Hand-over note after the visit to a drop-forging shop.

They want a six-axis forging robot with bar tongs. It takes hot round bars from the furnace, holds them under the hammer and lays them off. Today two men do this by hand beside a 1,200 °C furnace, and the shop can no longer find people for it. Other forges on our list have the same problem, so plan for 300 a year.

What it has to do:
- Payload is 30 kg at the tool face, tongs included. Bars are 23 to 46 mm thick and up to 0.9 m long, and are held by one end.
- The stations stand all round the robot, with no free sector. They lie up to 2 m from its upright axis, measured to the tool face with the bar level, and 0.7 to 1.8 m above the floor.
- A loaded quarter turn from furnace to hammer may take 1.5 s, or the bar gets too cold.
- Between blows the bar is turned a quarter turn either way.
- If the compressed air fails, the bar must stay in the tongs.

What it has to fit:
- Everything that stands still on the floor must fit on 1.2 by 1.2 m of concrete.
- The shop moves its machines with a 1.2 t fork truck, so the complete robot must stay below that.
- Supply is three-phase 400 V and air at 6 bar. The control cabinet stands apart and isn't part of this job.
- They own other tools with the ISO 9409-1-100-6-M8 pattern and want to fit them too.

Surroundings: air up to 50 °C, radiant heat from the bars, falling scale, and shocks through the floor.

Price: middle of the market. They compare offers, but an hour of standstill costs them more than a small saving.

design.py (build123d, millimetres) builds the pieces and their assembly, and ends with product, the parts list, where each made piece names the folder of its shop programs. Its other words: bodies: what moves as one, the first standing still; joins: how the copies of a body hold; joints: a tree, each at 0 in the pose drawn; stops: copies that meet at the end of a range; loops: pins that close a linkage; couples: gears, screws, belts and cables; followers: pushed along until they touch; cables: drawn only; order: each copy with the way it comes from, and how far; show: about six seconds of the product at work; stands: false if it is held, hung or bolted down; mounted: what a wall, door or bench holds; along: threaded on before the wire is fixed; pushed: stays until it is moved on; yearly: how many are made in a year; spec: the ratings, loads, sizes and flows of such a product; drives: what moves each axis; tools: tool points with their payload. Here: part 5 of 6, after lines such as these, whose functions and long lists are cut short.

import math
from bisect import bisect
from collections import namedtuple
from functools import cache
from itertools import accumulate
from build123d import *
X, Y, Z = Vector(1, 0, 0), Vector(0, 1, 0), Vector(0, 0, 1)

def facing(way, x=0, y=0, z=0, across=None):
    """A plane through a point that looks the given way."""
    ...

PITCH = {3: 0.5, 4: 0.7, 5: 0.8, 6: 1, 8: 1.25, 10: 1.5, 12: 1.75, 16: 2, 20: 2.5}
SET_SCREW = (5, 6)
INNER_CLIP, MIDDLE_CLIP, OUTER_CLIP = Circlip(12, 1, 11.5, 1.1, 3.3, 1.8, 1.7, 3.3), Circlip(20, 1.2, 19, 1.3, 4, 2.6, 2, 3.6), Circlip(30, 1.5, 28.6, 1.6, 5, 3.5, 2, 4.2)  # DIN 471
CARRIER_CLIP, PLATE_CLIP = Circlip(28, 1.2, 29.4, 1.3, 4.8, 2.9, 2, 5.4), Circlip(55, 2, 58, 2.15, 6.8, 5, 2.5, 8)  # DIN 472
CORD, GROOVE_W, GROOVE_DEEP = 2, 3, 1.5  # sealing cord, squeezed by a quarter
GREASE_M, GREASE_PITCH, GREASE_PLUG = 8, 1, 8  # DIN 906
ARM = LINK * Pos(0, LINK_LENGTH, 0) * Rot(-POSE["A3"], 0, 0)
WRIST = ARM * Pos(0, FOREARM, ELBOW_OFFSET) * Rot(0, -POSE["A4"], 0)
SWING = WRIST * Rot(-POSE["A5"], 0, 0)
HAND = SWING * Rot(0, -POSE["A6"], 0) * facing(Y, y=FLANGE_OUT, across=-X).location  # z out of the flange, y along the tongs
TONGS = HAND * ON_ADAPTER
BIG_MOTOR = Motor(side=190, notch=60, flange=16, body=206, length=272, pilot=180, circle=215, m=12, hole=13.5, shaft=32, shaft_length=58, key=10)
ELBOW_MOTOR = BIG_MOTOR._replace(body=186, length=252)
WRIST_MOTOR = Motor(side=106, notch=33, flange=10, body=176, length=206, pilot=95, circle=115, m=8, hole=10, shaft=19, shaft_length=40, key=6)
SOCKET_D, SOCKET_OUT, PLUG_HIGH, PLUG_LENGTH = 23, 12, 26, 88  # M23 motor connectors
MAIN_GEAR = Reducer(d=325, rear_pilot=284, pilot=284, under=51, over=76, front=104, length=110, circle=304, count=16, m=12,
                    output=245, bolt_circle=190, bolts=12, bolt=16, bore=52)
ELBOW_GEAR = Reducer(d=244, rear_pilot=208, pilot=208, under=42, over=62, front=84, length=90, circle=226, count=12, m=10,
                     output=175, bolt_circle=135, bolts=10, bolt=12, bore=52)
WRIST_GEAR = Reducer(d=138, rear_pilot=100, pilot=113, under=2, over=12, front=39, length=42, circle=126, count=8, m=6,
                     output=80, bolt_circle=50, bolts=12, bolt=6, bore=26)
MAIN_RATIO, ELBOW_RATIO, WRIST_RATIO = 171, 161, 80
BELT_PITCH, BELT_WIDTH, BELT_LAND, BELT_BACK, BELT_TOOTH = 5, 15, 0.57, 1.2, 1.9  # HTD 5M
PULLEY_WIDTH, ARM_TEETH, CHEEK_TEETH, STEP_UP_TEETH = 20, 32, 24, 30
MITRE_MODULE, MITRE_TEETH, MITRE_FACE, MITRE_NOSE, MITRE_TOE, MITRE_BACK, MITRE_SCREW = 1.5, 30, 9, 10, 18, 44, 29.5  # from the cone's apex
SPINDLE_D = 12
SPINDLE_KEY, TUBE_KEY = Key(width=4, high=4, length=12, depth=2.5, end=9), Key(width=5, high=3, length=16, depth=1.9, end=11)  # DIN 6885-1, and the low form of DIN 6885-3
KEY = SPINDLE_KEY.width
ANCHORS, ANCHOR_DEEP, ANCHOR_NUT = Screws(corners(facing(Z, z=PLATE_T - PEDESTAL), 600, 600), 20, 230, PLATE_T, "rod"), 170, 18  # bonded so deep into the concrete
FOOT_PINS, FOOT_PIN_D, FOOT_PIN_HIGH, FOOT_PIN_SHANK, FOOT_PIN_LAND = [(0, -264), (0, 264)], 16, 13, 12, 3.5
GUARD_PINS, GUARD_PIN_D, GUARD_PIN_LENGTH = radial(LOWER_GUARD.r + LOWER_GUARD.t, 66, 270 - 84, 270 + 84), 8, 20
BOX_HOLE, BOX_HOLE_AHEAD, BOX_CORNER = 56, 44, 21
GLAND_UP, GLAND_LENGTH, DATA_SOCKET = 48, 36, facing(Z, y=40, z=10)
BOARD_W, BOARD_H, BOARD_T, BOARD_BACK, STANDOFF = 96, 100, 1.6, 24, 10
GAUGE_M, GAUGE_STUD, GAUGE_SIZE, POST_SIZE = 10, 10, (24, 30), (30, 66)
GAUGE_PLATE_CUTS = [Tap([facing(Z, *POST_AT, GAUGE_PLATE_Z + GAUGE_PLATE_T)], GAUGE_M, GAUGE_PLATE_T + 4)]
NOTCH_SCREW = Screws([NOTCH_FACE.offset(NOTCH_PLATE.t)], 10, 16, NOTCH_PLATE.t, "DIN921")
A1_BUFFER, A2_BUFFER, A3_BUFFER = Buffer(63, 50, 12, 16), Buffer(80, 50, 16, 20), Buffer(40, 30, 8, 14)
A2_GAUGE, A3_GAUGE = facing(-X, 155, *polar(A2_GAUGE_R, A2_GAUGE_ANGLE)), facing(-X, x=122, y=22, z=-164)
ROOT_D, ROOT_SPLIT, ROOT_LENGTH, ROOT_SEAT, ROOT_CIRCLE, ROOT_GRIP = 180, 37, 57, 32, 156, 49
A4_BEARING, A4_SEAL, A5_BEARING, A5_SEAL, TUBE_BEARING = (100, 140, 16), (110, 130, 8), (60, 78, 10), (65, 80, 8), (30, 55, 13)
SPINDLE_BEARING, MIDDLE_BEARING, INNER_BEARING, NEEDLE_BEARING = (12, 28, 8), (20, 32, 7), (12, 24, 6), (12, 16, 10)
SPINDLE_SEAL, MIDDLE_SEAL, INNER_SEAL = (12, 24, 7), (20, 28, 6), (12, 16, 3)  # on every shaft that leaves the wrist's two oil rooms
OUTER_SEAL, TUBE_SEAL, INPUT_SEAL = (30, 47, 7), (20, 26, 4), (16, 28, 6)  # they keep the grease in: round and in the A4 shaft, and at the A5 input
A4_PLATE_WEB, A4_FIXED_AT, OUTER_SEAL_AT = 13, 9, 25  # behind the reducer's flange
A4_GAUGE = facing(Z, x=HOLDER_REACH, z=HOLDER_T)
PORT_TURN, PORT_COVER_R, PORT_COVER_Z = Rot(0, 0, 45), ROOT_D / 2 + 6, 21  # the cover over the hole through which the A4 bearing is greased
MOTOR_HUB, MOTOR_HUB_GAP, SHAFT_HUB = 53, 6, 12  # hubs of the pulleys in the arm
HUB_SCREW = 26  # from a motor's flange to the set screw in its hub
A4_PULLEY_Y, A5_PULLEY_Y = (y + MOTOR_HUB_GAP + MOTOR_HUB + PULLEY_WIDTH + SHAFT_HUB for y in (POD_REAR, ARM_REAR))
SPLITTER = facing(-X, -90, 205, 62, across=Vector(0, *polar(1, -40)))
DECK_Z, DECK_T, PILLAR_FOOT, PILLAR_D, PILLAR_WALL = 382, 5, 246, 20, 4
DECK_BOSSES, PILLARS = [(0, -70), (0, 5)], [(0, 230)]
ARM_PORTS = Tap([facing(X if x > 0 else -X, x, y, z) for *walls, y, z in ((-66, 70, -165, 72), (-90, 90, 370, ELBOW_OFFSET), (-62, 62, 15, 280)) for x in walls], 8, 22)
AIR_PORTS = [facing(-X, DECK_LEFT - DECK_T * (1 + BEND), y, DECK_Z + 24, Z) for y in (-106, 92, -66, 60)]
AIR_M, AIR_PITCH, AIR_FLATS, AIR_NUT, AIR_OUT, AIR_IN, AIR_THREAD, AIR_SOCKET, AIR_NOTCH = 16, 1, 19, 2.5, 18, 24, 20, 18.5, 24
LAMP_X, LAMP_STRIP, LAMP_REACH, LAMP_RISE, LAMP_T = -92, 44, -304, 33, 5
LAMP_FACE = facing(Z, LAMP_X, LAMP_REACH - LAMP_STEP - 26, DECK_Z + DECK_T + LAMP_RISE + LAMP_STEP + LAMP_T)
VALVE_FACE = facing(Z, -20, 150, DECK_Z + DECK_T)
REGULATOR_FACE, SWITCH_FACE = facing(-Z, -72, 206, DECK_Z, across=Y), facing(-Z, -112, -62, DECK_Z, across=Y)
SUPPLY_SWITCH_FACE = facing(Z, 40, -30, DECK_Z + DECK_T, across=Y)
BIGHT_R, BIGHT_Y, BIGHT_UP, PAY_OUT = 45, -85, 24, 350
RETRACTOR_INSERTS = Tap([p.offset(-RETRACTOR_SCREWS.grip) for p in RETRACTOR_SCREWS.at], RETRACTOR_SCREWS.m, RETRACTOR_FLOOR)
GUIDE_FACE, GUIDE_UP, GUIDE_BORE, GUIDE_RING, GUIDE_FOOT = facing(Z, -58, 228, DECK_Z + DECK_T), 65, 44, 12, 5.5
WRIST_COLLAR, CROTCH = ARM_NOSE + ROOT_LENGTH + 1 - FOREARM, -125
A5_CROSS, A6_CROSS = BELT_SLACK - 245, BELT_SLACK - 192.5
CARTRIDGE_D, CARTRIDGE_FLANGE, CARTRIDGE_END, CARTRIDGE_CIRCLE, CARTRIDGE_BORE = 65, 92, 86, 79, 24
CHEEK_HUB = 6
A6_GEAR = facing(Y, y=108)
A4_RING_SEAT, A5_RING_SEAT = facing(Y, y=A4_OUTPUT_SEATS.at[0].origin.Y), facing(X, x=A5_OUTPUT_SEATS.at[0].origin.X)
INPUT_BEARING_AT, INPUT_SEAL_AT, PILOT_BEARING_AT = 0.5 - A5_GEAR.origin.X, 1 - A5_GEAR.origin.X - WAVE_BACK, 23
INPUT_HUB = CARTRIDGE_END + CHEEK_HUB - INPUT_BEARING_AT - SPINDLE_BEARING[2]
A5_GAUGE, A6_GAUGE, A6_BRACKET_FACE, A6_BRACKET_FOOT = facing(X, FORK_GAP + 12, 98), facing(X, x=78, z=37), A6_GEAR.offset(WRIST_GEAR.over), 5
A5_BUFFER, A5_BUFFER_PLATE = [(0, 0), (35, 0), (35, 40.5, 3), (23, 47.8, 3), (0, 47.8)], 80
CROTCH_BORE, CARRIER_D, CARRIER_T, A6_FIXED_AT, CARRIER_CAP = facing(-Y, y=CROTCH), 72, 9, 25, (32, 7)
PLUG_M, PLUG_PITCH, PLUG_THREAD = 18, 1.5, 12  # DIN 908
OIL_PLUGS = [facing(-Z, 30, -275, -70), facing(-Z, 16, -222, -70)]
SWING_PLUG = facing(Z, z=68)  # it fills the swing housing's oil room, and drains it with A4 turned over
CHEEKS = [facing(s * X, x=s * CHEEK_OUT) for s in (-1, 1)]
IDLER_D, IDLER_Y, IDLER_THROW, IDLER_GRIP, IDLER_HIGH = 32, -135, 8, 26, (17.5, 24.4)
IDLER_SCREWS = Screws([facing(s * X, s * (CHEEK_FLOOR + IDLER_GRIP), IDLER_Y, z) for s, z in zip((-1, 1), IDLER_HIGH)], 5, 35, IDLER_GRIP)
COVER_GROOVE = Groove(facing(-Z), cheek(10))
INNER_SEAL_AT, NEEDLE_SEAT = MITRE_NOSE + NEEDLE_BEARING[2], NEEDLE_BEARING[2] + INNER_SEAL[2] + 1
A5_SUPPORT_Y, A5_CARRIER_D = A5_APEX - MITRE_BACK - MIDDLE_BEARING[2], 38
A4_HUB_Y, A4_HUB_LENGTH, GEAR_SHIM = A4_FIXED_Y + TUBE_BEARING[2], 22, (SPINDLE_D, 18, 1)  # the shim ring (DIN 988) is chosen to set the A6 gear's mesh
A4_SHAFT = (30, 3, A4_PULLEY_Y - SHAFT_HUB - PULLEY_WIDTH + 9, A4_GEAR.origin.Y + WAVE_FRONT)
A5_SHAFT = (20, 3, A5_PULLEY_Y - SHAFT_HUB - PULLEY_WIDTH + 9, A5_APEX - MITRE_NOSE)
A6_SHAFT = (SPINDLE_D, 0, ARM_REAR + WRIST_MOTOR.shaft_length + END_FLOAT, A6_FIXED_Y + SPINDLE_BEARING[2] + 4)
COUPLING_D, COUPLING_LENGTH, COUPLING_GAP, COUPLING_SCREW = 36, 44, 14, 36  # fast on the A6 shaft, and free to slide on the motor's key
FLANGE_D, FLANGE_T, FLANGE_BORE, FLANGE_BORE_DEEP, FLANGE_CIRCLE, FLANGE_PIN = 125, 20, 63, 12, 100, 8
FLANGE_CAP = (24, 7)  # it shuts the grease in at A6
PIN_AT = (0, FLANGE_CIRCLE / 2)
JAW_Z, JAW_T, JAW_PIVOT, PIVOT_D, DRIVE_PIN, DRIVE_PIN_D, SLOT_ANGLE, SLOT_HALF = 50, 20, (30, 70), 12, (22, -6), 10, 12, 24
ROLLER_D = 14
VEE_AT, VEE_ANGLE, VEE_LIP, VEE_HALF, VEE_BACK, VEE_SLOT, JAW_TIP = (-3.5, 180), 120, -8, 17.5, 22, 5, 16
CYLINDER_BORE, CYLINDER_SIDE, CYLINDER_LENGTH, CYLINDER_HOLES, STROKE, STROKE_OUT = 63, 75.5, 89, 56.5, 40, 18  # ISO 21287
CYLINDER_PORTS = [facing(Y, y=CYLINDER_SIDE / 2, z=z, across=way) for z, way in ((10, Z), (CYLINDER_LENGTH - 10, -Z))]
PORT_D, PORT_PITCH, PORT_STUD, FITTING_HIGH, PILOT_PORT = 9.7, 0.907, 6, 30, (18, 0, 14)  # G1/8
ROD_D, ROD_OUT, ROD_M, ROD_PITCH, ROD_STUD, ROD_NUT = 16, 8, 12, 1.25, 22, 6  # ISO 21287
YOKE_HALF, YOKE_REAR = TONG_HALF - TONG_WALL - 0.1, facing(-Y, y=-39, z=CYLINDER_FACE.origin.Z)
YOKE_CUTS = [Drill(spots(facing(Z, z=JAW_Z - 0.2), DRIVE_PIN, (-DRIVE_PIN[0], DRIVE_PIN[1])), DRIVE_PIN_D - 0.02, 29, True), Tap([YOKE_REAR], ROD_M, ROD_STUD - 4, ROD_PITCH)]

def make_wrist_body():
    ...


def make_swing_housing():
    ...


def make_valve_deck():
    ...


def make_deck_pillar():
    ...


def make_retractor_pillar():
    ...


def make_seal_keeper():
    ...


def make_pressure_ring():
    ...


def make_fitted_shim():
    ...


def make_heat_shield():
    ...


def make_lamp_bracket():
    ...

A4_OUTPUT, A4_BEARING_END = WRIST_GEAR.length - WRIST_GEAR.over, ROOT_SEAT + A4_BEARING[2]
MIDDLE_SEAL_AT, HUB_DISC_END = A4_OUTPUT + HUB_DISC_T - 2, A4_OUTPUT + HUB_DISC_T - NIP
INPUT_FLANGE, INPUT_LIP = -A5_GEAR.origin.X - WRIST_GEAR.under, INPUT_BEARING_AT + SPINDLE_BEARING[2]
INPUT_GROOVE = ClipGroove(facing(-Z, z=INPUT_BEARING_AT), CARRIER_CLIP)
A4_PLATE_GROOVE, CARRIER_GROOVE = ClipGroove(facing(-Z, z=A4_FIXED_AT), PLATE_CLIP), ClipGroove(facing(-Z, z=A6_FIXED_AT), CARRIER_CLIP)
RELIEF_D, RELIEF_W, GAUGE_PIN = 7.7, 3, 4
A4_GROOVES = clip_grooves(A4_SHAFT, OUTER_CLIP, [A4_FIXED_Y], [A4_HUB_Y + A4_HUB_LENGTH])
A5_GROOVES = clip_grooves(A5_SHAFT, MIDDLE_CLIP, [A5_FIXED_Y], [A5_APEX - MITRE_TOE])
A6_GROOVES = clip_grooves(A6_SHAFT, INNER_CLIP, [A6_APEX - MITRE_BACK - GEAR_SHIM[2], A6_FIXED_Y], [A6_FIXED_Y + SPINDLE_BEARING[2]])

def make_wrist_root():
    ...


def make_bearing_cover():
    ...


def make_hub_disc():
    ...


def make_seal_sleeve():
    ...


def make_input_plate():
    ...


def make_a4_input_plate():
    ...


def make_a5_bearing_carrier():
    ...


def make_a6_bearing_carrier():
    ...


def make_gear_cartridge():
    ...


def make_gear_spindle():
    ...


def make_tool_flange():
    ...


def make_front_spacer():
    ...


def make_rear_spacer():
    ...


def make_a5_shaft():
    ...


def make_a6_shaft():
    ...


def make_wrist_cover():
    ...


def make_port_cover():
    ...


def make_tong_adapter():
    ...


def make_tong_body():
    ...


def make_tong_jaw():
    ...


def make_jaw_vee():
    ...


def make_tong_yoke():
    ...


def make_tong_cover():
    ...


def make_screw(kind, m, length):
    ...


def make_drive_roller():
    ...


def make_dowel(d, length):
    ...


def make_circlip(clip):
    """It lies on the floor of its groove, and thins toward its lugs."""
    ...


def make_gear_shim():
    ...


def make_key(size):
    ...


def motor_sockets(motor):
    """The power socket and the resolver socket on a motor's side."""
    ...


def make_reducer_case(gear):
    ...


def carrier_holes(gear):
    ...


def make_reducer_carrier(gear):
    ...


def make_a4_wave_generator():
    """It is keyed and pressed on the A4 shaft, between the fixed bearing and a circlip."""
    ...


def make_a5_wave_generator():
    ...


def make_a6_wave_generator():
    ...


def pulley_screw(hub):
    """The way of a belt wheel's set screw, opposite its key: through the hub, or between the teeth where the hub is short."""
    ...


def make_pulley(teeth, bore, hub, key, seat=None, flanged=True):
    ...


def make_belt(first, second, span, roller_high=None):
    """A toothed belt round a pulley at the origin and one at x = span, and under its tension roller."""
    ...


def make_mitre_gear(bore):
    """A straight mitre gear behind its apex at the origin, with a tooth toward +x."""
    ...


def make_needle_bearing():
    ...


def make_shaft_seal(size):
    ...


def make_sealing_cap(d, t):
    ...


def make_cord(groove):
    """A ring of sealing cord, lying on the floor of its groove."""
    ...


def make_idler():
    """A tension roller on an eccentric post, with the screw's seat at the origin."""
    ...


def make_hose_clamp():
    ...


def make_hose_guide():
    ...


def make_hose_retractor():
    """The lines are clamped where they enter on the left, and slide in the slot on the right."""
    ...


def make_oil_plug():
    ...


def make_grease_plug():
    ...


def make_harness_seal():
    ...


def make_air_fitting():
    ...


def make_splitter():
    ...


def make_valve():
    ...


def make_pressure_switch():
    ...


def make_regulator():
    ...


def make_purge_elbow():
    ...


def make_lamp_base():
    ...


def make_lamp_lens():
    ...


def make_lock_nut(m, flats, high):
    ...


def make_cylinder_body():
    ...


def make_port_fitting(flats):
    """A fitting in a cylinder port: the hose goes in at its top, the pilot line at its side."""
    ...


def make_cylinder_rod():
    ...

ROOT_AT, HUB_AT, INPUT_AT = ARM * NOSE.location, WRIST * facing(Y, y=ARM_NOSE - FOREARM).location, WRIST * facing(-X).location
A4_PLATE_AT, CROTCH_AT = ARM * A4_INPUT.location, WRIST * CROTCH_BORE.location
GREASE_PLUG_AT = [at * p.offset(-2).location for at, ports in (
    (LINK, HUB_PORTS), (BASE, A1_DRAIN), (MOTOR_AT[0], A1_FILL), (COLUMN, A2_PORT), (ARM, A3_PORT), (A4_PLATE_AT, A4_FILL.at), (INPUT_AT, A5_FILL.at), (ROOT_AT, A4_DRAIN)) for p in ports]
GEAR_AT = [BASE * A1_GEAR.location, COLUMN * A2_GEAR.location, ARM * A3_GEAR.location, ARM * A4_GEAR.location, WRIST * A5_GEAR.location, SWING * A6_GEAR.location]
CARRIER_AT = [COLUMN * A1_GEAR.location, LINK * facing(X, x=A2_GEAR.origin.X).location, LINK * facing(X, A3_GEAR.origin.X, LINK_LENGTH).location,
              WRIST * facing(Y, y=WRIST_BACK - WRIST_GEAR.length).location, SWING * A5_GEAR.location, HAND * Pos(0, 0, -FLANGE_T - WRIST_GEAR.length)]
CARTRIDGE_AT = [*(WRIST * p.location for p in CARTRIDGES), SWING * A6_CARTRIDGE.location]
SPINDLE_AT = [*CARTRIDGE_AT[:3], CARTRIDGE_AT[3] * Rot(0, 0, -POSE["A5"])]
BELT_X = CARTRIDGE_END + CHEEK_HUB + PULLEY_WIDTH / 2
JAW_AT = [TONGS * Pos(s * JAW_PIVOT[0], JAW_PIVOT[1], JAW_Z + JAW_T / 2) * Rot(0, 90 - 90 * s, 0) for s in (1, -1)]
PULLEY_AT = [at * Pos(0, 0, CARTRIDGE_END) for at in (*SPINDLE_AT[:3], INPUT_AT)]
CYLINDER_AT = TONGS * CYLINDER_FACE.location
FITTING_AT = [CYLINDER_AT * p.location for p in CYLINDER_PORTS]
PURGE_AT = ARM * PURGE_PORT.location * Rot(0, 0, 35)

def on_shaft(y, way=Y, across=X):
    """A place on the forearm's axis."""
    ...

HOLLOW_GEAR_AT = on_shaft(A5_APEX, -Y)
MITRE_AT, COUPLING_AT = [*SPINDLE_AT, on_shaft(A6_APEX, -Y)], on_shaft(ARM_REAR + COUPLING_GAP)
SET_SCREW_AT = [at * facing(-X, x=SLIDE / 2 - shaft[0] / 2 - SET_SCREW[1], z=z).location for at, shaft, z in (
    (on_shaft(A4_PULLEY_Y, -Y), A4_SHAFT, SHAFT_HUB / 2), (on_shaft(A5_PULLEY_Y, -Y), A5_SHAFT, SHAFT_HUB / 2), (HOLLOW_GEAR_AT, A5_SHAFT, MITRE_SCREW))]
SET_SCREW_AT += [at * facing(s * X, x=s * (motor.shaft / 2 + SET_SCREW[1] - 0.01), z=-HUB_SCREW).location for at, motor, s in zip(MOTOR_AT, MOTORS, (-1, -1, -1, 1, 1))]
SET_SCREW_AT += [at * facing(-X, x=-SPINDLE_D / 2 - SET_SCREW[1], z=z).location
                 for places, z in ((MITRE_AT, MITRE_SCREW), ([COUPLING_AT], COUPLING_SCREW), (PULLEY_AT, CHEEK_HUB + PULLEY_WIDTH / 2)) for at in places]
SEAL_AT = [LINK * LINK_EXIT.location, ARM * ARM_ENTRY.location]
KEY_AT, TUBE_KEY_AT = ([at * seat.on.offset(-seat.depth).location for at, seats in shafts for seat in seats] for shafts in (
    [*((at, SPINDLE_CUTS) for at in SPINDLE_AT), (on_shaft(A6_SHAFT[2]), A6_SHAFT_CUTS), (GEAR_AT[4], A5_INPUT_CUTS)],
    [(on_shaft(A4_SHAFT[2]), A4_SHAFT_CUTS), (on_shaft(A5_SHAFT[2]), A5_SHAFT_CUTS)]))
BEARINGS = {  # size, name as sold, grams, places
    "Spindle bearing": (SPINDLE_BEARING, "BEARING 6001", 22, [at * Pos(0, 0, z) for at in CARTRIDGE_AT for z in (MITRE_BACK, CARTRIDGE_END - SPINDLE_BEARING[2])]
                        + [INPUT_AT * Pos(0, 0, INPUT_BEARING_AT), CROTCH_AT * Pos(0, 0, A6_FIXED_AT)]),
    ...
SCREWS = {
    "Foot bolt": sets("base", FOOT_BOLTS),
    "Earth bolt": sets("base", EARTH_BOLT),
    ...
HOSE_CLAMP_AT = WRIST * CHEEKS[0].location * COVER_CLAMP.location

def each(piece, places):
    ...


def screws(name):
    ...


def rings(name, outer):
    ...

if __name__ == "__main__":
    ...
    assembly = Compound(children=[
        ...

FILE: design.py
        on_shaft(A5_SHAFT[2]) * make_a5_shaft(),  # A5 shaft-1
        on_shaft(A5_PULLEY_Y) * make_rear_spacer(),  # Rear spacer-1
        on_shaft(A5_SUPPORT_Y, -Y) * make_front_spacer(),  # Front spacer-1
        on_shaft(A6_SHAFT[2]) * make_a6_shaft(),  # A6 shaft-1
        *each(make_circlip(OUTER_CLIP), [on_shaft(A4_SHAFT[2]) * groove.on.location for groove in A4_GROOVES]),  # Outer shaft circlip
        *each(make_circlip(MIDDLE_CLIP), [on_shaft(A5_SHAFT[2]) * groove.on.location for groove in A5_GROOVES]),  # Middle shaft circlip
        *each(make_circlip(INNER_CLIP), [on_shaft(A6_SHAFT[2]) * groove.on.location for groove in A6_GROOVES]),  # Inner shaft circlip
        A4_PLATE_AT * A4_PLATE_GROOVE.on.location * make_circlip(PLATE_CLIP),  # Plate circlip-1
        *each(make_circlip(CARRIER_CLIP), [CROTCH_AT * CARRIER_GROOVE.on.location, INPUT_AT * INPUT_GROOVE.on.location]),  # Carrier circlip
        MITRE_AT[4] * Pos(0, 0, MITRE_BACK) * make_gear_shim(),  # Gear shim-1
        *each(make_screw("ISO4026", *SET_SCREW), SET_SCREW_AT),  # Set screw
        *each(make_screw("ISO4026", 8, 8), [ARM * p.offset(-2).location for p in ARM_PORTS.at]),  # Port plug
        *each(make_grease_plug(), GREASE_PLUG_AT),  # Grease plug
        *each(make_key(SPINDLE_KEY), KEY_AT),  # Key
        *each(make_key(TUBE_KEY), TUBE_KEY_AT),  # Low key
        ARM * SPLITTER.location * make_splitter(),  # Harness splitter-1
        PURGE_AT * make_purge_elbow(),  # Purge elbow-1
        ARM * make_valve_deck(),  # Valve deck-1
        ARM * Pos(*PILLARS[0], PILLAR_FOOT) * make_deck_pillar(),  # Deck pillar-1
        ARM * VALVE_FACE.location * make_valve(),  # Tong valve-1
        ARM * REGULATOR_FACE.location * make_regulator(),  # Purge regulator-1
        ARM * SWITCH_FACE.location * make_pressure_switch(),  # Pressure switch-1
        ARM * SUPPLY_SWITCH_FACE.location * make_pressure_switch(),  # Supply pressure switch-1
        ARM * make_heat_shield(),  # Heat shield-1
        *each(make_air_fitting(), [ARM * p.location for p in AIR_PORTS]),  # Air fitting
        *each(make_lock_nut(AIR_M, AIR_FLATS, AIR_NUT), [ARM * p.offset(-DECK_T - AIR_NUT).location for p in AIR_PORTS]),  # Air fitting nut
        *each(make_retractor_pillar(), [ARM * p.location for p in RETRACTOR_INSERTS.at]),  # Retractor pillar
        ARM * make_hose_retractor(),  # Hose retractor-1
        ARM * make_hose_guide(),  # Hose guide-1
        HOSE_CLAMP_AT * make_hose_clamp(),  # Hose clamp-1
        ARM * make_seal_keeper(),  # Seal keeper-1
        *each(make_harness_seal(), SEAL_AT),  # Harness seal
        ARM * make_lamp_bracket(),  # Lamp bracket-1
        ARM * LAMP_FACE.location * make_lamp_base(),  # Lamp base-1
        ARM * LAMP_FACE.location * make_lamp_lens(),  # Lamp lens-1
        ARM * LAMP_FACE.offset(-LAMP_T - 3).location * make_lock_nut(20, 24, 3),  # Lamp nut-1
        ROOT_AT * make_wrist_root(),  # Wrist root-1
        ROOT_AT * make_bearing_cover(),  # Bearing cover-1
        ROOT_AT * PORT_TURN * make_port_cover(),  # Port cover-1
        HUB_AT * make_hub_disc(),  # Hub disc-1
        HUB_AT * make_seal_sleeve(),  # Seal sleeve-1
        INPUT_AT * make_input_plate(),  # Input plate-1
        A4_PLATE_AT * make_a4_input_plate(),  # A4 input plate-1
        HUB_AT * Pos(0, 0, A4_OUTPUT) * make_fitted_shim(),  # Fitted shim-1
        SWING * A5_RING_SEAT.location * make_pressure_ring(),  # Pressure ring-1
        WRIST * A4_RING_SEAT.location * make_a5_bearing_carrier(),  # A5 bearing carrier-1
        CROTCH_AT * make_a6_bearing_carrier(),  # A6 bearing carrier-1
        *each(make_reducer_case(WRIST_GEAR), GEAR_AT[3:]),  # Wrist reducer case
        *each(make_reducer_carrier(WRIST_GEAR), CARRIER_AT[3:]),  # Wrist reducer output
        GEAR_AT[3] * make_a4_wave_generator(),  # A4 wave generator-1
        GEAR_AT[4] * make_a5_wave_generator(),  # A5 wave generator-1
        SPINDLE_AT[3] * Pos(0, 0, A6_GEAR.origin.Y) * make_a6_wave_generator(),  # A6 wave generator-1
        WRIST * make_wrist_body(),  # Wrist body-1
        *each(make_wrist_cover(), [WRIST * p.location for p in CHEEKS]),  # Wrist cover
        *each(make_cord(COVER_GROOVE), [WRIST * p.location for p in CHEEKS]),  # Cover seal
        *each(make_idler(), [WRIST * p.location for p in IDLER_SCREWS.at]),  # Tension roller
        WRIST * facing(Y, y=CROTCH - 1).location * make_sealing_cap(*CARRIER_CAP),  # Sealing cap-1
        *each(make_oil_plug(), [*(WRIST * p.location for p in OIL_PLUGS), SWING * SWING_PLUG.location]),  # Oil plug
        ROOT_AT * Pos(0, 0, ROOT_LENGTH - A4_SEAL[2]) * make_shaft_seal(A4_SEAL),  # A4 seal-1
        CARTRIDGE_AT[2] * Pos(0, 0, MITRE_BACK + A5_BEARING[2]) * make_shaft_seal(A5_SEAL),  # A5 seal-1
        *each(make_shaft_seal(SPINDLE_SEAL), [at * Pos(0, 0, CARTRIDGE_END - SPINDLE_BEARING[2] - SPINDLE_SEAL[2] - 1) for at in CARTRIDGE_AT]),  # Spindle seal
        HUB_AT * facing(-Z, z=MIDDLE_SEAL_AT).location * make_shaft_seal(MIDDLE_SEAL),  # Middle shaft seal-1
        HOLLOW_GEAR_AT * Pos(0, 0, INNER_SEAL_AT) * make_shaft_seal(INNER_SEAL),  # Inner shaft seal-1
        A4_PLATE_AT * Pos(0, 0, OUTER_SEAL_AT) * make_shaft_seal(OUTER_SEAL),  # Outer shaft seal-1
        on_shaft(A4_SHAFT[3], -Y) * make_shaft_seal(TUBE_SEAL),  # A4 bore seal-1
        INPUT_AT * Pos(0, 0, INPUT_SEAL_AT) * make_shaft_seal(INPUT_SEAL),  # A5 input seal-1
        *each(make_gear_cartridge(), CARTRIDGE_AT),  # Gear cartridge
        *each(make_gear_spindle(), SPINDLE_AT),  # Gear spindle
        *each(make_mitre_gear(SPINDLE_D), MITRE_AT),  # Mitre gear
        HOLLOW_GEAR_AT * make_mitre_gear(A5_SHAFT[0]),  # Hollow mitre gear-1
        HOLLOW_GEAR_AT * Pos(0, 0, MITRE_NOSE) * make_needle_bearing(),  # Needle bearing-1
        PULLEY_AT[0] * make_pulley(CHEEK_TEETH, SPINDLE_D, CHEEK_HUB, KEY, flanged=False),  # A5 cross pulley-1
        PULLEY_AT[1] * make_pulley(STEP_UP_TEETH, SPINDLE_D, CHEEK_HUB, KEY, flanged=False),  # A6 cross pulley-1
        PULLEY_AT[2] * make_pulley(CHEEK_TEETH, SPINDLE_D, CHEEK_HUB, KEY),  # Cheek pulley-1
        INPUT_AT * Pos(0, 0, INPUT_LIP) * make_pulley(CHEEK_TEETH, SPINDLE_D, INPUT_HUB, KEY),  # A5 input pulley-1
        WRIST * facing(-X, x=-BELT_X, across=-Y).location * make_belt(CHEEK_TEETH, CHEEK_TEETH, -A5_CROSS, IDLER_HIGH[0]),  # Left cheek belt-1
        WRIST * facing(-X, x=BELT_X, across=-Y).location * make_belt(CHEEK_TEETH, STEP_UP_TEETH, -A6_CROSS, IDLER_HIGH[1]),  # Right cheek belt-1
        SWING * make_swing_housing(),  # Swing housing-1
        HAND * make_tool_flange(),  # Tool flange-1
        HAND * Pos(0, 0, -FLANGE_BORE_DEEP - 0.5) * make_sealing_cap(*FLANGE_CAP),  # Flange cap-1
        HAND * Pos(*PIN_AT, -9) * make_dowel(FLANGE_PIN, 35),  # Flange pin-1
        HAND * make_tong_adapter(),  # Tong adapter-1
        TONGS * make_tong_body(),  # Tong body-1
        TONGS * make_tong_cover(),  # Tong cover-1
        TONGS * make_tong_yoke(),  # Tong yoke-1
        *each(make_tong_jaw(), JAW_AT),  # Tong jaw
        *each(make_jaw_vee(), [at * Pos(*VEE_AT) * Rot(a, 0, 0) for at, a in zip(JAW_AT, (0, 180))]),  # Jaw vee
        TONGS * YOKE_REAR.location * make_lock_nut(ROD_M, 19, ROD_NUT),  # Rod nut-1
        *each(make_dowel(PIVOT_D, 50), [TONGS * Pos(s * JAW_PIVOT[0], JAW_PIVOT[1], JAW_Z - 25) for s in (1, -1)]),  # Jaw pivot
        *each(make_dowel(DRIVE_PIN_D, 40), [TONGS * Pos(s * DRIVE_PIN[0], DRIVE_PIN[1], JAW_Z - 21) for s in (1, -1)]),  # Drive pin
        *each(make_drive_roller(), [TONGS * Pos(s * DRIVE_PIN[0], DRIVE_PIN[1], JAW_Z - 0.2) for s in (1, -1)]),  # Drive roller
        FITTING_AT[0] * make_port_fitting(14),  # Pilot tee-1
        FITTING_AT[1] * make_port_fitting(17),  # Check valve-1
        CYLINDER_AT * make_cylinder_body(),  # Tong cylinder-1
        CYLINDER_AT * Pos(0, 0, -STROKE_OUT) * make_cylinder_rod(),  # Tong cylinder rod-1
        *rings("Spindle bearing", True),  # Spindle bearing outer ring
        *rings("Spindle bearing", False),  # Spindle bearing inner ring
        *rings("Pilot bearing", True),  # Pilot bearing outer ring
        *rings("Pilot bearing", False),  # Pilot bearing inner ring
        *rings("Outer shaft bearing", True),  # Outer shaft bearing outer ring
        *rings("Outer shaft bearing", False),  # Outer shaft bearing inner ring
        *rings("Middle shaft bearing", True),  # Middle shaft bearing outer ring
        *rings("Middle shaft bearing", False),  # Middle shaft bearing inner ring
        *rings("Inner shaft bearing", True),  # Inner shaft bearing outer ring
        *rings("Inner shaft bearing", False),  # Inner shaft bearing inner ring
        *rings("A4 bearing", True),  # A4 bearing outer ring
        *rings("A4 bearing", False),  # A4 bearing inner ring
        *rings("A5 bearing", True),  # A5 bearing outer ring
        *rings("A5 bearing", False),  # A5 bearing inner ring
        *screws("Foot bolt"),  # Foot bolt
        *screws("A1 case screw"),  # A1 case screw
        *screws("Lower guard screw"),  # Lower guard screw
        *screws("Panel screw"),  # Panel screw
        *screws("Box screw"),  # Box screw
        *screws("Lid screw"),  # Lid screw
        *screws("Board screw"),  # Board screw
        *screws("Socket screw"),  # Socket screw
        *screws("Upper guard screw"),  # Upper guard screw
        *screws("A1 output screw"),  # A1 output screw
        *screws("Main motor screw"),  # Main motor screw
        *screws("A2 case screw"),  # A2 case screw
        *screws("Fork bolt"),  # Fork bolt
        *screws("Outlet screw"),  # Outlet screw
        *screws("Clamp screw"),  # Clamp screw
        *screws("Notch bolt"),  # Notch bolt
        *screws("A2 output screw"),  # A2 output screw
        *screws("A3 output screw"),  # A3 output screw
        *screws("Link cover screw"),  # Link cover screw
        *screws("A3 case screw"),  # A3 case screw
        *screws("A3 motor screw"),  # A3 motor screw
        *screws("Wrist motor screw"),  # Wrist motor screw
        *screws("A4 case screw"),  # A4 case screw
        *screws("Root screw"),  # Root screw
        *screws("Splitter screw"),  # Splitter screw
        *screws("Deck screw"),  # Deck screw
        *screws("Pillar screw"),  # Pillar screw
        *screws("Valve screw"),  # Valve screw
        *screws("Lamp screw"),  # Lamp screw
        *screws("Shield screw"),  # Shield screw
        *screws("A4 output screw"),  # A4 output screw
        *screws("A5 case screw"),  # A5 case screw
        *screws("Cartridge screw"),  # Cartridge screw
        *screws("Cheek screw"),  # Cheek screw
        *screws("A5 output screw"),  # A5 output screw
        *screws("Nose cartridge screw"),  # Nose cartridge screw
        *screws("A6 case screw"),  # A6 case screw
        *screws("A6 output screw"),  # A6 output screw
        *screws("Tool screw"),  # Tool screw
        *screws("Cylinder screw"),  # Cylinder screw
        *screws("Tong cover screw"),  # Tong cover screw
        *screws("Right vee screw"),  # Right vee screw
        *screws("Left vee screw"),  # Left vee screw
        *screws("Earth bolt"),  # Earth bolt
        *screws("Grip screw"),  # Grip screw
        *screws("Roller screw"),  # Roller screw
        *screws("Deck hose screw"),  # Deck hose screw
        *screws("Wrist hose screw"),  # Wrist hose screw
        *screws("Bonding screw"),  # Bonding screw
        *screws("A1 motor screw"),  # A1 motor screw
        *screws("Stop cover screw"),  # Stop cover screw
        *screws("Belt cover screw"),  # Belt cover screw
        *screws("Holder screw"),  # Holder screw
        *screws("Port cover screw"),  # Port cover screw
        *screws("A5 buffer screw"),  # A5 buffer screw
        *screws("Bracket screw"),  # Bracket screw
        *screws("Tong mounting screw"),  # Tong mounting screw
        *screws("Retractor screw"),  # Retractor screw
        *screws("Keeper screw"),  # Keeper screw
        *screws("Rating plate screw"),  # Rating plate screw
        *screws("Wave generator screw"),  # Wave generator screw
    ])


# ---------------------------------------------------------------- product


def point(where, *p):
    return [round(v, 3) for v in (where * Pos(*p or (0, 0, 0))).position]


def direction(where, way=Z):
    return [round(v, 6) for v in (where * Pos(Vector(way).normalized())).position - where.position]


def n(name, *numbers):
    """Copies of a piece: the ones numbered, or every screw of a set."""
    return [f"{name}-{k}" for k in numbers or range(1, len(SCREWS[name][1].at) + 1)]


def firsts(*names):
    return [f"{name}-1" for name in names]


def outer(name, *numbers):
    return n(f"{name} bearing outer ring", *numbers)


def inner(name, *numbers):
    return n(f"{name} bearing inner ring", *numbers)


def thread(male, d, pitch, on, start, end):
    return {"male": male, "d": d, "pitch": pitch, "from": point(on.location, 0, 0, start), "to": point(on.location, 0, 0, end)}


def made(material, finish, *names):
    return {name: {"folder": name.lower().replace(" ", "_"), "material": material, "finish": finish} for name in names}


def bought(name, material, finish, grams, **more):
    return {"bought": name, "material": material, "finish": finish, "grams": grams, **more}


def motor_pieces(name, sold_as, motor, grams):
    sockets = [thread(True, SOCKET_D, 1, p, 0, SOCKET_OUT) for p in motor_sockets(motor)]
    return {f"{name} stator": bought(sold_as, "aluminium", MOTOR_BLACK, 0.75 * grams, threads=sockets), f"{name} rotor": bought(sold_as, "steel", "steel", 0.25 * grams)}


def reducer_pieces(sold_as, gear, grams):
    holes = carrier_holes(gear)
    pieces = {name: bought(sold_as, "steel", "blackened steel", mass) for name, mass in grams.items()}
    pieces[list(grams)[1]]["threads"] = [thread(False, holes.m, PITCH[holes.m], p, 0, -holes.depth) for p in holes.at]
    return pieces


ORANGE, SILVER, BLACK, GREY, MOTOR_BLACK = "#f08018 paint", "#b9b8ae paint", "#1d1d1d paint", "#4b4a47 paint", "#262626 paint"
CYLINDER = f"compact air cylinder {CYLINDER_BORE} x {STROKE}, outside thread M12x1.25, with two reed sensors"
PIECES = {
    **made("mild steel S235", GREY, "Floor plate", "Top plate", "Guard handle", "Gauge stand", "Gauge plate", "Fork foot", "Fork gusset",
           "Side guard", "Side guard end", "Cable duct", "Cable duct side", "Housing cover", "Connector plate"),
    **made("mild steel S235", BLACK, "Pedestal tube", "Lower guard", "Front guard", "Upper guard", "Connector housing", "Housing roof", "Valve deck", "Deck pillar"),
    **made("mild steel S235", ORANGE, "Shoulder cover", "Elbow cover", "Belt cover"),
    **made("structural steel S355", GREY, "Fork pocket"),
    **made("structural steel S355", ORANGE, "Lamp bracket"),
    **made("mild steel S235", "zinc steel", "Notch plate", "Stop cover"),
    **made("mild steel S235", "#857d74 paint", "Outlet cover", "Heat shield"),
    **made("ductile iron", ORANGE, "Base frame", "Column"),
    **made("ductile iron", "blackened steel", "Trailing stop"),
    **made("aluminium A356", ORANGE, "Link arm", "Arm housing"),
    **made("aluminium A356", SILVER, "Wrist body", "Swing housing"),
    **made("aluminium A356", "#333333 paint", "Junction box"),
    **made("aluminium 6061-T6", "#333333 paint", "Box lid"),
    **made("aluminium 6061-T6", SILVER, "Wrist root", "Bearing cover", "Wrist cover"),
    **made("aluminium 6061-T6", "aluminium", "Motor plate", "Input plate", "Gauge holder", "Gauge bracket", "Port cover"),
    **made("aluminium 7075-T6", GREY, "Tong adapter"),
    **made("phosphor bronze", "bronze", "Tong yoke"),
    **made("alloy steel 42CrMo4", "blackened steel", "Tool flange", "Tong jaw", "Jaw vee"),
    **made("alloy steel 42CrMo4", "ground steel", "Gear spindle", "Seal sleeve"),
    **made("steel C45", "blackened steel", "Gear cartridge", "Tong body", "Hub disc"),
    **made("steel C45", "ground steel", "A4 shaft", "A5 shaft"),
    **made("steel C45", "steel", "Front spacer", "Rear spacer"),
    **made("mild steel S235", "blackened steel", "Tong cover"),
    **made("hardened shaft steel", "ground steel", "A6 shaft"),
    **made("stainless steel 303", "stainless steel", "Gauge cartridge"),
    **made("free-cutting steel 11SMnPb30", "blackened steel", "Gauge post"),
    **made("FR4", "green", "Resolver board"),
    **made("aluminium 6061-T6", "aluminium", "A4 input plate", "A6 bearing carrier"),
    **made("structural steel S355", "steel", "Pressure ring"),
    **made("steel DC01", "ground steel", "Fitted shim"),
    **made("mild steel S235", BLACK, "Retractor pillar", "Seal keeper"),
    **made("aluminium 5052-H32", "aluminium", "Rating plate"),
    **made("steel C45", "steel", "A5 bearing carrier"),
    **motor_pieces("Main motor", "AC servo motor 400 V 4.2 kW, 20 N m at 2000 rpm, 4000 at most, with 24 V holding brake, resolver and thermal protector", BIG_MOTOR, 24000),
    **motor_pieces("A3 motor", "AC servo motor 400 V 3 kW, 14 N m at 2000 rpm, 4000 at most, with 24 V holding brake, resolver and thermal protector", ELBOW_MOTOR, 21000),
    **motor_pieces("Wrist motor", "AC servo motor 400 V 1 kW, 3 N m at 3000 rpm, 6000 at most, with 24 V holding brake, resolver and thermal protector", WRIST_MOTOR, 6500),
    **reducer_pieces(f"cycloidal reducer size 320, {MAIN_RATIO} to 1, 3136 N m, sealed, with main bearings", MAIN_GEAR,
                     {"Main reducer case": 16000, "Main reducer carrier": 28000, "A1 input gear": 1900, "A2 input gear": 1000}),
    **reducer_pieces(f"cycloidal reducer size 110, {ELBOW_RATIO} to 1, 1078 N m, sealed, with main bearings", ELBOW_GEAR,
                     {"A3 reducer case": 6400, "A3 reducer carrier": 11000, "A3 input gear": 1900}),
    **reducer_pieces(f"strain wave reducer, unit 32, {WRIST_RATIO} to 1, 153 N m, with crossed roller bearing", WRIST_GEAR,
                     {"Wrist reducer case": 2000, "Wrist reducer output": 700, "A4 wave generator": 450, "A5 wave generator": 550, "A6 wave generator": 550}),
    **{f"{name} {side} ring": {"bought": sold_as} if sold_as.startswith("BEARING") else bought(sold_as, "bearing steel", "ground steel", share * grams)
       for name, (_, sold_as, grams, _) in BEARINGS.items() for side, share in (("outer", 0.7), ("inner", 0.3))},
    **{name: {"bought": f"{s.kind} M{s.m}x{s.length}"} for name, (_, s) in SCREWS.items()},
    **{name: bought(f"round-tooth belt wheel, 5 mm pitch, {teeth} teeth, 15 wide, {bore}", "steel", "blackened steel", grams) for name, teeth, bore, grams in (
        ("Motor pulley", ARM_TEETH, "bore 19, keyway, long hub, no flanges", 460), ("A4 pulley", ARM_TEETH, "bore 30, keyway, bearing seat 32 x 8", 250),
        ("A5 pulley", ARM_TEETH, "bore 20, keyway, bearing seat 24 x 7", 290), ("A5 input pulley", CHEEK_TEETH, "bore 12, keyway, no hub", 145),
        ("Cheek pulley", CHEEK_TEETH, "bore 12, keyway", 160), ("A5 cross pulley", CHEEK_TEETH, "bore 12, keyway, no flanges", 145), ("A6 cross pulley", STEP_UP_TEETH, "bore 12, keyway, no flanges", 235))},
    **{name: bought(f"timing belt round-tooth 5 mm, 15 wide, endless, {length} long, {length // BELT_PITCH} teeth", "rubber", "black rubber", length / 20, flexible=True)
       for name, length in (("A4 belt", 500), ("A5 belt", 450), ("Left cheek belt", 610), ("Right cheek belt", 520))},
    "Mitre gear": bought("mitre bevel gear module 1.5, 30 teeth, case-hardened, bore 12, keyway", "steel", "steel", 150),
    "Hollow mitre gear": bought("mitre bevel gear module 1.5, 30 teeth, case-hardened, bore 20, keyway", "steel", "steel", 120, threads=[thread(False, 5, 0.8, facing(-X, z=MITRE_SCREW), 15, 10)]),
    "Coupling": bought("sleeve coupling 19 to 12, keyways", "steel", "steel", 270),
    "Needle bearing": bought("drawn cup needle bearing HK1210, 12 x 16 x 10", "bearing steel", "steel", 5),
    "Key": bought("parallel key DIN6885 A 4 x 4 x 12, steel C45", "steel", "steel", 1.4),
    "Low key": bought("parallel key DIN6885-3 A 5 x 3 x 16, steel C45", "steel", "steel", 1.8),
    "Set screw": {"bought": "ISO4026 M{}x{}".format(*SET_SCREW)},
    "Port plug": {"bought": "ISO4026 M8x8"},
    "Grease plug": bought("taper screw plug DIN906 M8x1, steel, hexagon socket 4", "steel", "blackened steel", 2.5, threads=[thread(True, GREASE_M, GREASE_PITCH, Plane.XY, 0, -GREASE_PLUG)]),
    "A2 washer": bought("heavy washer DIN7349 17 x 40 x 6, hardened", "hardened steel", "blackened steel", 48),
    "A3 washer": bought("heavy washer DIN7349 13 x 30 x 6, hardened", "hardened steel", "blackened steel", 27),
    "Guard pin": {"bought": f"ISO2338 {GUARD_PIN_D}x{GUARD_PIN_LENGTH}"},
    "Foot washer": {"bought": "ISO7089 M20"},
    "Foot pin": bought(f"locating pin DIN6321 B {FOOT_PIN_D} x {FOOT_PIN_HIGH}, round, shank {FOOT_PIN_SHANK}", "hardened steel", "ground steel", 31),
    "Flattened foot pin": bought(f"locating pin DIN6321 C {FOOT_PIN_D} x {FOOT_PIN_HIGH}, flattened, shank {FOOT_PIN_SHANK}", "hardened steel", "ground steel", 24),
    "Anchor bolt": bought(f"bonded anchor rod M{ANCHORS.m} x {ANCHORS.length}, grade 8.8, with its resin capsule, for a hole 24 x {ANCHOR_DEEP} in concrete", "steel", "zinc steel", 125, hosted=True,
                          threads=[thread(True, ANCHORS.m, PITCH[ANCHORS.m], Plane.XY, ANCHORS.length - ANCHOR_DEEP, 0)]),
    "Anchor washer": {"bought": f"ISO7089 M{ANCHORS.m}"},
    "Anchor nut": {"bought": f"ISO4032 M{ANCHORS.m}"},

    **{name: bought(f"{kind} {clip.d} x {clip.t}, groove {clip.groove} x {clip.slot}", "spring steel", "blackened spring steel", grams, flexible=True) for kind, clips in (
        ("shaft circlip DIN 471", (("Outer shaft circlip", OUTER_CLIP, 3.2), ("Middle shaft circlip", MIDDLE_CLIP, 1.3), ("Inner shaft circlip", INNER_CLIP, 0.5))),
        ("bore circlip DIN 472", (("Plate circlip", PLATE_CLIP, 10), ("Carrier circlip", CARRIER_CLIP, 1.8)))) for name, clip, grams in clips},
    "Gear shim": bought("shim ring DIN988 {} x {} x {}".format(*GEAR_SHIM), "steel", "steel", 1.1),
    "Flange pin": {"bought": f"ISO2338 {FLANGE_PIN}x35"},
    "Jaw pivot": bought(f"hardened dowel pin ISO8734 {PIVOT_D} x 50", "hardened steel", "ground steel", 44),
    "Drive pin": bought(f"hardened dowel pin ISO8734 {DRIVE_PIN_D} x 40", "hardened steel", "ground steel", 25),
    "Drive roller": bought(f"hardened and ground ring IR {DRIVE_PIN_D} x {ROLLER_D} x {JAW_T}", "bearing steel", "ground steel", 12),
    **{name: bought("rotary shaft seal {} x {} x {}, {}, fkm".format(*size, kind), "rubber FKM", "black rubber", grams) for name, size, kind, grams in (
        ("A4 seal", A4_SEAL, "type AS with dust lip", 65), ("A5 seal", A5_SEAL, "type AS with dust lip", 30),
        ("Spindle seal", SPINDLE_SEAL, "type A", 5), ("Middle shaft seal", MIDDLE_SEAL, "type A", 4), ("Inner shaft seal", INNER_SEAL, "type G", 0.6),
        ("Outer shaft seal", OUTER_SEAL, "type A", 14), ("A4 bore seal", TUBE_SEAL, "type G", 1.8), ("A5 input seal", INPUT_SEAL, "type A", 6))},
    "Sealing cap": bought("gearbox sealing cap {} x {}, fkm".format(*CARRIER_CAP), "rubber FKM", "black rubber", 8),
    "Flange cap": bought("gearbox sealing cap {} x {}, fkm".format(*FLANGE_CAP), "rubber FKM", "black rubber", 5),
    "Lid seal": bought(f"endless sealing cord {CORD} mm, fkm, 580 long", "rubber FKM", "black rubber", 3.4),
    "Cover seal": bought(f"endless sealing cord {CORD} mm, fkm, 880 long", "rubber FKM", "black rubber", 5.2),
    "Tension roller": bought(f"eccentric belt tensioner with smooth roller {IDLER_D} x 18, throw {IDLER_THROW}", "steel", "steel", 110),
    "Oil plug": bought("screw plug DIN908 M18x1.5, steel, hexagon socket 8, magnetic", "steel", "blackened steel", 32, threads=[thread(True, PLUG_M, PLUG_PITCH, Plane.XY, 0, -PLUG_THREAD)]),
    **{name: bought(f"stop buffer {size.d} x {size.length}, polyurethane 92 Shore A on a steel plate with stud M{size.m}", "steel", "black rubber", grams,
                    threads=[thread(True, size.m, PITCH[size.m], Plane.XY, 0, -size.stud)]) for name, size, grams in (("A1 buffer", A1_BUFFER, 270), ("A2 buffer", A2_BUFFER, 460), ("Stop buffer", A3_BUFFER, 75))},
    "A5 buffer": bought(f"cone buffer 70 x 48, polyurethane 92 Shore A on a steel plate {A5_BUFFER_PLATE} square", "steel", "black rubber", 420),
    "Grommet": bought("rubber grommet for a 64 hole in 4 mm plate", "rubber", "black rubber", 15),
    "Harness seal": bought("split oval cable entry seal 110 x 56, four cables", "rubber", "black rubber", 190),
    **{name: bought(f"split cable grommet for a {BOX_HOLE} hole, three cables", "rubber", "black rubber", 18) for name in ("Power grommet", "Signal grommet")},
    "Harness clamp": bought("split strain relief clamp for eight cables", "PA6", "black plastic", 215),
    "Hose clamp": bought("split clamp for two 8 mm hoses and a 6 mm lead", "PA6", "black plastic", 42),
    "Hose guide": bought(f"hose guide ring, bore {GUIDE_BORE}, on a foot", "PA6", "black plastic", 60),
    # Its lid, slider and spring are not drawn
    "Hose retractor": bought(f"hose retraction unit for two 8 mm hoses and a 6 mm lead, pays out {PAY_OUT}, returns with 30 N", "PA6", "black plastic", 750,
                             threads=[thread(False, RETRACTOR_INSERTS.m, PITCH[RETRACTOR_INSERTS.m], p, 0, -RETRACTOR_INSERTS.depth) for p in RETRACTOR_INSERTS.at]),
    "Earth lug": bought("tubular cable lug 16 mm2 for M8, tinned", "copper", "nickel", 12),
    "Air fitting": bought(f"bulkhead push-in union M{AIR_M}x{AIR_PITCH} for 8 mm hose at both ends", "brass", "nickel", 45, threads=[thread(True, AIR_M, AIR_PITCH, Plane.XY, 0, -AIR_THREAD)]),
    "Air fitting nut": bought(f"hex lock nut M{AIR_M}x{AIR_PITCH}, {AIR_FLATS} across flats, {AIR_NUT} high", "brass", "nickel", 2.6, threads=[thread(False, AIR_M, AIR_PITCH, Plane.XY, 0, AIR_NUT)]),
    "Conduit": bought("corrugated conduit NW 54 with end fitting", "PA6", "#3a3b3a plastic", 450),
    "Conduit clamp": bought("P-clip for conduit NW 54", "PA6", "black plastic", 20, flexible=True),
    "Power socket": bought("heavy rectangular connector size 24B, 500 V 40 A", "aluminium", "#8e8c86 paint", 380),
    "Power plug": bought("heavy rectangular connector size 24B, 500 V 40 A", "aluminium", "#8e8c86 paint", 520),
    "Tool socket": bought("heavy rectangular connector size 10B, signal and air modules", "aluminium", "#8e8c86 paint", 230),
    "Tool plug": bought("heavy rectangular connector size 10B, signal and air modules", "aluminium", "#8e8c86 paint", 330),
    "Data socket": bought("flange socket M23, 17 poles, with probe socket", "zinc", "nickel", 190, threads=[thread(True, SOCKET_D, 1, DATA_SOCKET, 0, SOCKET_OUT)]),
    "Round plug": bought("angled round plug M23 with coupling nut, 630 V 30 A", "zinc", "#8a8a84 paint", 150, threads=[thread(False, SOCKET_D, 1, Plane.XY, 0, SOCKET_OUT + 1)]),
    "Standoff": bought(f"hexagon standoff M3 x {STANDOFF}, male and female", "brass", "nickel", 2.2,
                       threads=[thread(True, 3, 0.5, Plane.XY, 0, -6), thread(False, 3, 0.5, Plane.XY, STANDOFF, STANDOFF - 7)]),
    "Harness splitter": bought("plug-in distribution box for cables and air, 630 V 30 A, 8 bar", "PA6", "black plastic", 300),
    "Purge elbow": bought("swivel elbow push-in fitting M12, 6 mm hose", "brass", "nickel", 120, threads=[thread(True, 12, 1.75, Plane.XY, 0, -10)]),
    "Tong valve": bought("5/2 double solenoid valve G1/4, 24 V 3 W, 8 bar", "aluminium", "aluminium", 650),
    "Purge regulator": bought("precision pressure regulator 0.1 bar with gauge", "aluminium", MOTOR_BLACK, 450),
    "Pressure switch": bought("pressure switch 24 V, 0 to 1 bar", "aluminium", GREY, 250),
    "Supply pressure switch": bought("pressure switch 24 V, 0 to 10 bar, set to 5 bar", "aluminium", GREY, 250),
    **{name: bought(sold_as, "brass", "nickel", grams, threads=[thread(True, PORT_D, PORT_PITCH, Plane.XY, 0, -PORT_STUD)]) for name, sold_as, grams in (
        ("Check valve", "pilot-operated check valve G1/8, 10 bar, for 8 mm hose and a 4 mm pilot line", 45), ("Pilot tee", "push-in tee G1/8 for 8 mm hose with a 4 mm branch", 30))},
    "Lamp base": bought("signal beacon LED amber 24 V 2 W", "PC", "black plastic", 70, threads=[thread(True, 20, 1.5, Plane.XY, 0, -14)]),
    "Lamp lens": bought("signal beacon LED amber 24 V 2 W", "PC", "#f07a20 plastic", 25),
    "Lamp nut": bought("hex lock nut M20x1.5, 24 across flats, 3 high", "brass", "nickel", 5, threads=[thread(False, 20, 1.5, Plane.XY, 0, 3)]),
    "Tong cylinder": bought(CYLINDER, "aluminium", GREY, 850, threads=[thread(False, PORT_D, PORT_PITCH, p, 0, -PORT_STUD - 2) for p in CYLINDER_PORTS]),
    "Tong cylinder rod": bought(CYLINDER, "stainless steel", "stainless steel", 250, threads=[thread(True, ROD_M, ROD_PITCH, Plane.XY, -ROD_OUT, -ROD_OUT - ROD_STUD)]),
    "Rod nut": bought("thin hex nut ISO8675 M12x1.25", "steel", "zinc steel", 9, threads=[thread(False, ROD_M, ROD_PITCH, Plane.XY, 0, ROD_NUT)]),
}
for name, shaft in (("A4 pulley", A4_SHAFT), ("A5 pulley", A5_SHAFT)):
    PIECES[name]["threads"] = [thread(False, 5, 0.8, pulley_screw(SHAFT_HUB), shaft[0] / 2 + 7, shaft[0] / 2)]
for name in ("A1 input gear", "A2 input gear", "A3 input gear"):
    PIECES[name]["threads"] = [thread(False, 5, 0.8, facing(-X, z=-HUB_SCREW), 25, BIG_MOTOR.shaft / 2)]
PIECES["Motor pulley"]["threads"] = [thread(False, 5, 0.8, pulley_screw(MOTOR_HUB), 16, WRIST_MOTOR.shaft / 2)]
for name, z in (("Mitre gear", MITRE_SCREW), ("Coupling", COUPLING_SCREW), ("A5 input pulley", INPUT_HUB + PULLEY_WIDTH / 2),
                *((name, CHEEK_HUB + PULLEY_WIDTH / 2) for name in ("Cheek pulley", "A5 cross pulley", "A6 cross pulley"))):
    PIECES[name]["threads"] = [thread(False, 5, 0.8, facing(-X, z=z), 15, SPINDLE_D / 2)]
PIECES["Notch bolt"] = bought("slotted screw with large pan head DIN921 M10x16", "steel", "zinc steel", 30, threads=[thread(True, NOTCH_SCREW.m, PITCH[NOTCH_SCREW.m], Plane.XY, 0, -NOTCH_SCREW.length)])
PIECES["Tong yoke"]["threads"] = [thread(False, ROD_M, ROD_PITCH, YOKE_REAR, 0, -YOKE_CUTS[-1].depth)]
for name in ("Gauge cartridge", "Gauge post"):
    PIECES[name]["threads"] = [thread(True, GAUGE_M, PITCH[GAUGE_M], Plane.XY, -RELIEF_W, -GAUGE_STUD)]
for name, on in (("Gauge plate", GAUGE_PLATE_CUTS[0].at[0]), ("Link arm", A2_GAUGE), ("Arm housing", A3_GAUGE), ("Gauge holder", A4_GAUGE), ("Wrist body", A5_GAUGE), ("Gauge bracket", A6_GAUGE)):
    PIECES[name]["threads"] = [thread(False, GAUGE_M, PITCH[GAUGE_M], on, 0, -GAUGE_STUD)]
HUBS = ["A5 cross pulley-1", "A6 cross pulley-1", "Cheek pulley-1", "A6 wave generator-1"]
A2_WASHERS, A3_WASHERS = n("A2 washer", *range(1, MAIN_GEAR.bolts + 1)), n("A3 washer", *range(1, ELBOW_GEAR.bolts + 1))


def spindle_parts(k):
    return n("Gear spindle", k) + n("Mitre gear", k) + n("Key", 2 * k - 1, 2 * k) + inner("Spindle", 2 * k - 1, 2 * k) + [HUBS[k - 1]]


BODIES = {
    "base": firsts("Base frame"),
    "column": firsts("Column", "Harness clamp", "Motor plate", "Stop cover", "Notch plate", "Rating plate", "Outlet cover", "Main reducer carrier") + n("Main reducer case", 2) + n("Fork gusset", 1, 2, 3, 4) + n("Round plug", 1, 2, 3, 4)
    + [c for name in ("Upper guard", "Main motor stator", "Conduit", "Conduit clamp", "Fork foot", "Fork pocket", "A1 buffer", "A2 buffer") for c in n(name, 1, 2)] + n("Grease plug", 6, 7),
    "trailing stop": firsts("Trailing stop"),
    "link": firsts("Link arm", "Shoulder cover", "Elbow cover", "Grommet", "Harness seal", "Gauge cartridge", "A3 reducer carrier") + n("Main reducer carrier", 2) + n("Grease plug", 1, 2, 3, 4)
    + A2_WASHERS + A3_WASHERS,
    "arm": firsts("Arm housing", "A3 reducer case", "A3 motor stator", "A4 belt", "A5 belt", "Harness splitter", "Purge elbow", "Valve deck", "Deck pillar", "Tong valve", "Purge regulator",
                  "Pressure switch", "Hose guide", "Hose retractor", "Heat shield", "Lamp bracket", "Lamp base", "Lamp lens", "Lamp nut", "Wrist root", "Wrist reducer case", "A4 seal",
                  "Bearing cover", "Port cover", "Gauge holder", "Belt cover", "Supply pressure switch", "Seal keeper", "A4 input plate", "Plate circlip", "Outer shaft seal")
    + n("Wrist motor stator", 1, 2, 3) + n("Round plug", *range(5, 13)) + n("Stop buffer", 1, 2) + n("Gauge cartridge", 2, 3) + n("Port plug", *range(1, 7)) + n("Grease plug", 8, 9, 11)
    + n("Harness seal", 2) + n("Air fitting", 1, 2, 3, 4) + n("Air fitting nut", 1, 2, 3, 4) + n("Retractor pillar", 1, 2, 3) + outer("Outer shaft", 1, 2) + outer("A4", 1),
    "wrist": firsts("Wrist body", "Wrist reducer output", "Sealing cap", "Left cheek belt", "Right cheek belt", "Hub disc", "Seal sleeve", "Middle shaft seal", "Input plate", "A5 buffer",
                    "Hose clamp", "Fitted shim", "A5 bearing carrier", "A5 input seal", "A6 bearing carrier") + n("Carrier circlip", 1, 2)
    + n("Wrist reducer case", 2) + n("Wrist cover", 1, 2) + n("Oil plug", 1, 2) + n("Gauge cartridge", 4) + n("Spindle seal", 1, 2, 3)
    + n("Grease plug", 10) + n("Cover seal", 1, 2) + n("Tension roller", 1, 2) + n("Gear cartridge", 1, 2, 3) + outer("Spindle", *range(1, 7), 9, 10) + outer("Middle shaft", 2, 3) + inner("A4", 1) + inner("A5", 1),
    "swing": firsts("Swing housing", "A5 seal", "Gauge bracket") + n("Wrist reducer output", 2) + n("Wrist reducer case", 3) + n("Gear cartridge", 4) + outer("Spindle", 7, 8) + outer("A5", 1)
    + outer("Pilot", 1) + n("Spindle seal", 4) + n("Oil plug", 3) + n("Gauge cartridge", 5) + n("Pressure ring", 1),
    "hand": firsts("Tool flange", "Flange cap", "Flange pin", "Tong adapter", "Tong body", "Tong cover", "Tong cylinder", "Check valve", "Pilot tee") + n("Wrist reducer output", 3) + n("Jaw pivot", 1, 2),
    "A1 rotor": firsts("Main motor rotor", "A1 input gear") + n("Set screw", 4),
    "A2 rotor": n("Main motor rotor", 2) + firsts("A2 input gear") + n("Set screw", 5),
    "A3 rotor": firsts("A3 motor rotor", "A3 input gear") + n("Set screw", 6),
    "A4 rotor": firsts("Wrist motor rotor", "Motor pulley") + n("Set screw", 7),
    "A5 rotor": n("Wrist motor rotor", 2) + n("Motor pulley", 2) + n("Set screw", 8),
    "outer shaft": firsts("A4 shaft", "A4 pulley", "Set screw", "A4 wave generator", "A4 bore seal") + n("Low key", 1, 2) + n("Outer shaft circlip", 1, 2) + inner("Outer shaft", 1, 2) + outer("Middle shaft", 1),
    "middle shaft": firsts("A5 shaft", "A5 pulley", "Front spacer", "Rear spacer", "Hollow mitre gear", "Needle bearing", "Inner shaft seal") + n("Low key", 3, 4) + n("Set screw", 2, 3)
    + n("Middle shaft circlip", 1, 2) + inner("Middle shaft", 1, 2, 3) + outer("Inner shaft", 1),
    "inner shaft": firsts("A6 shaft", "Coupling", "Gear shim") + n("Wrist motor rotor", 3) + n("Mitre gear", 5) + n("Key", 9, 10) + n("Set screw", 13, 14)
    + n("Inner shaft circlip", 1, 2, 3) + inner("Inner shaft", 1) + inner("Spindle", 10),
    "A5 cross shaft": spindle_parts(1) + n("Set screw", 9, 15),
    "A5 input": firsts("A5 wave generator", "A5 input pulley") + n("Key", 11) + n("Set screw", 18) + inner("Spindle", 9) + inner("Pilot", 1),
    "A6 cross shaft": spindle_parts(2) + n("Set screw", 10, 16),
    "A6 centre shaft": spindle_parts(3) + n("Set screw", 11, 17),
    "A6 input": spindle_parts(4) + n("Set screw", 12),
    "yoke": firsts("Tong yoke", "Tong cylinder rod", "Rod nut") + n("Drive pin", 1, 2) + n("Drive roller", 1, 2),
    "right jaw": n("Tong jaw", 1) + n("Jaw vee", 1),
    "left jaw": n("Tong jaw", 2) + n("Jaw vee", 2),
}
for name, (body, _) in SCREWS.items():
    BODIES[body] += n(name)


def joined(how, piece, *others):
    return [[other, piece, how] for other in others]
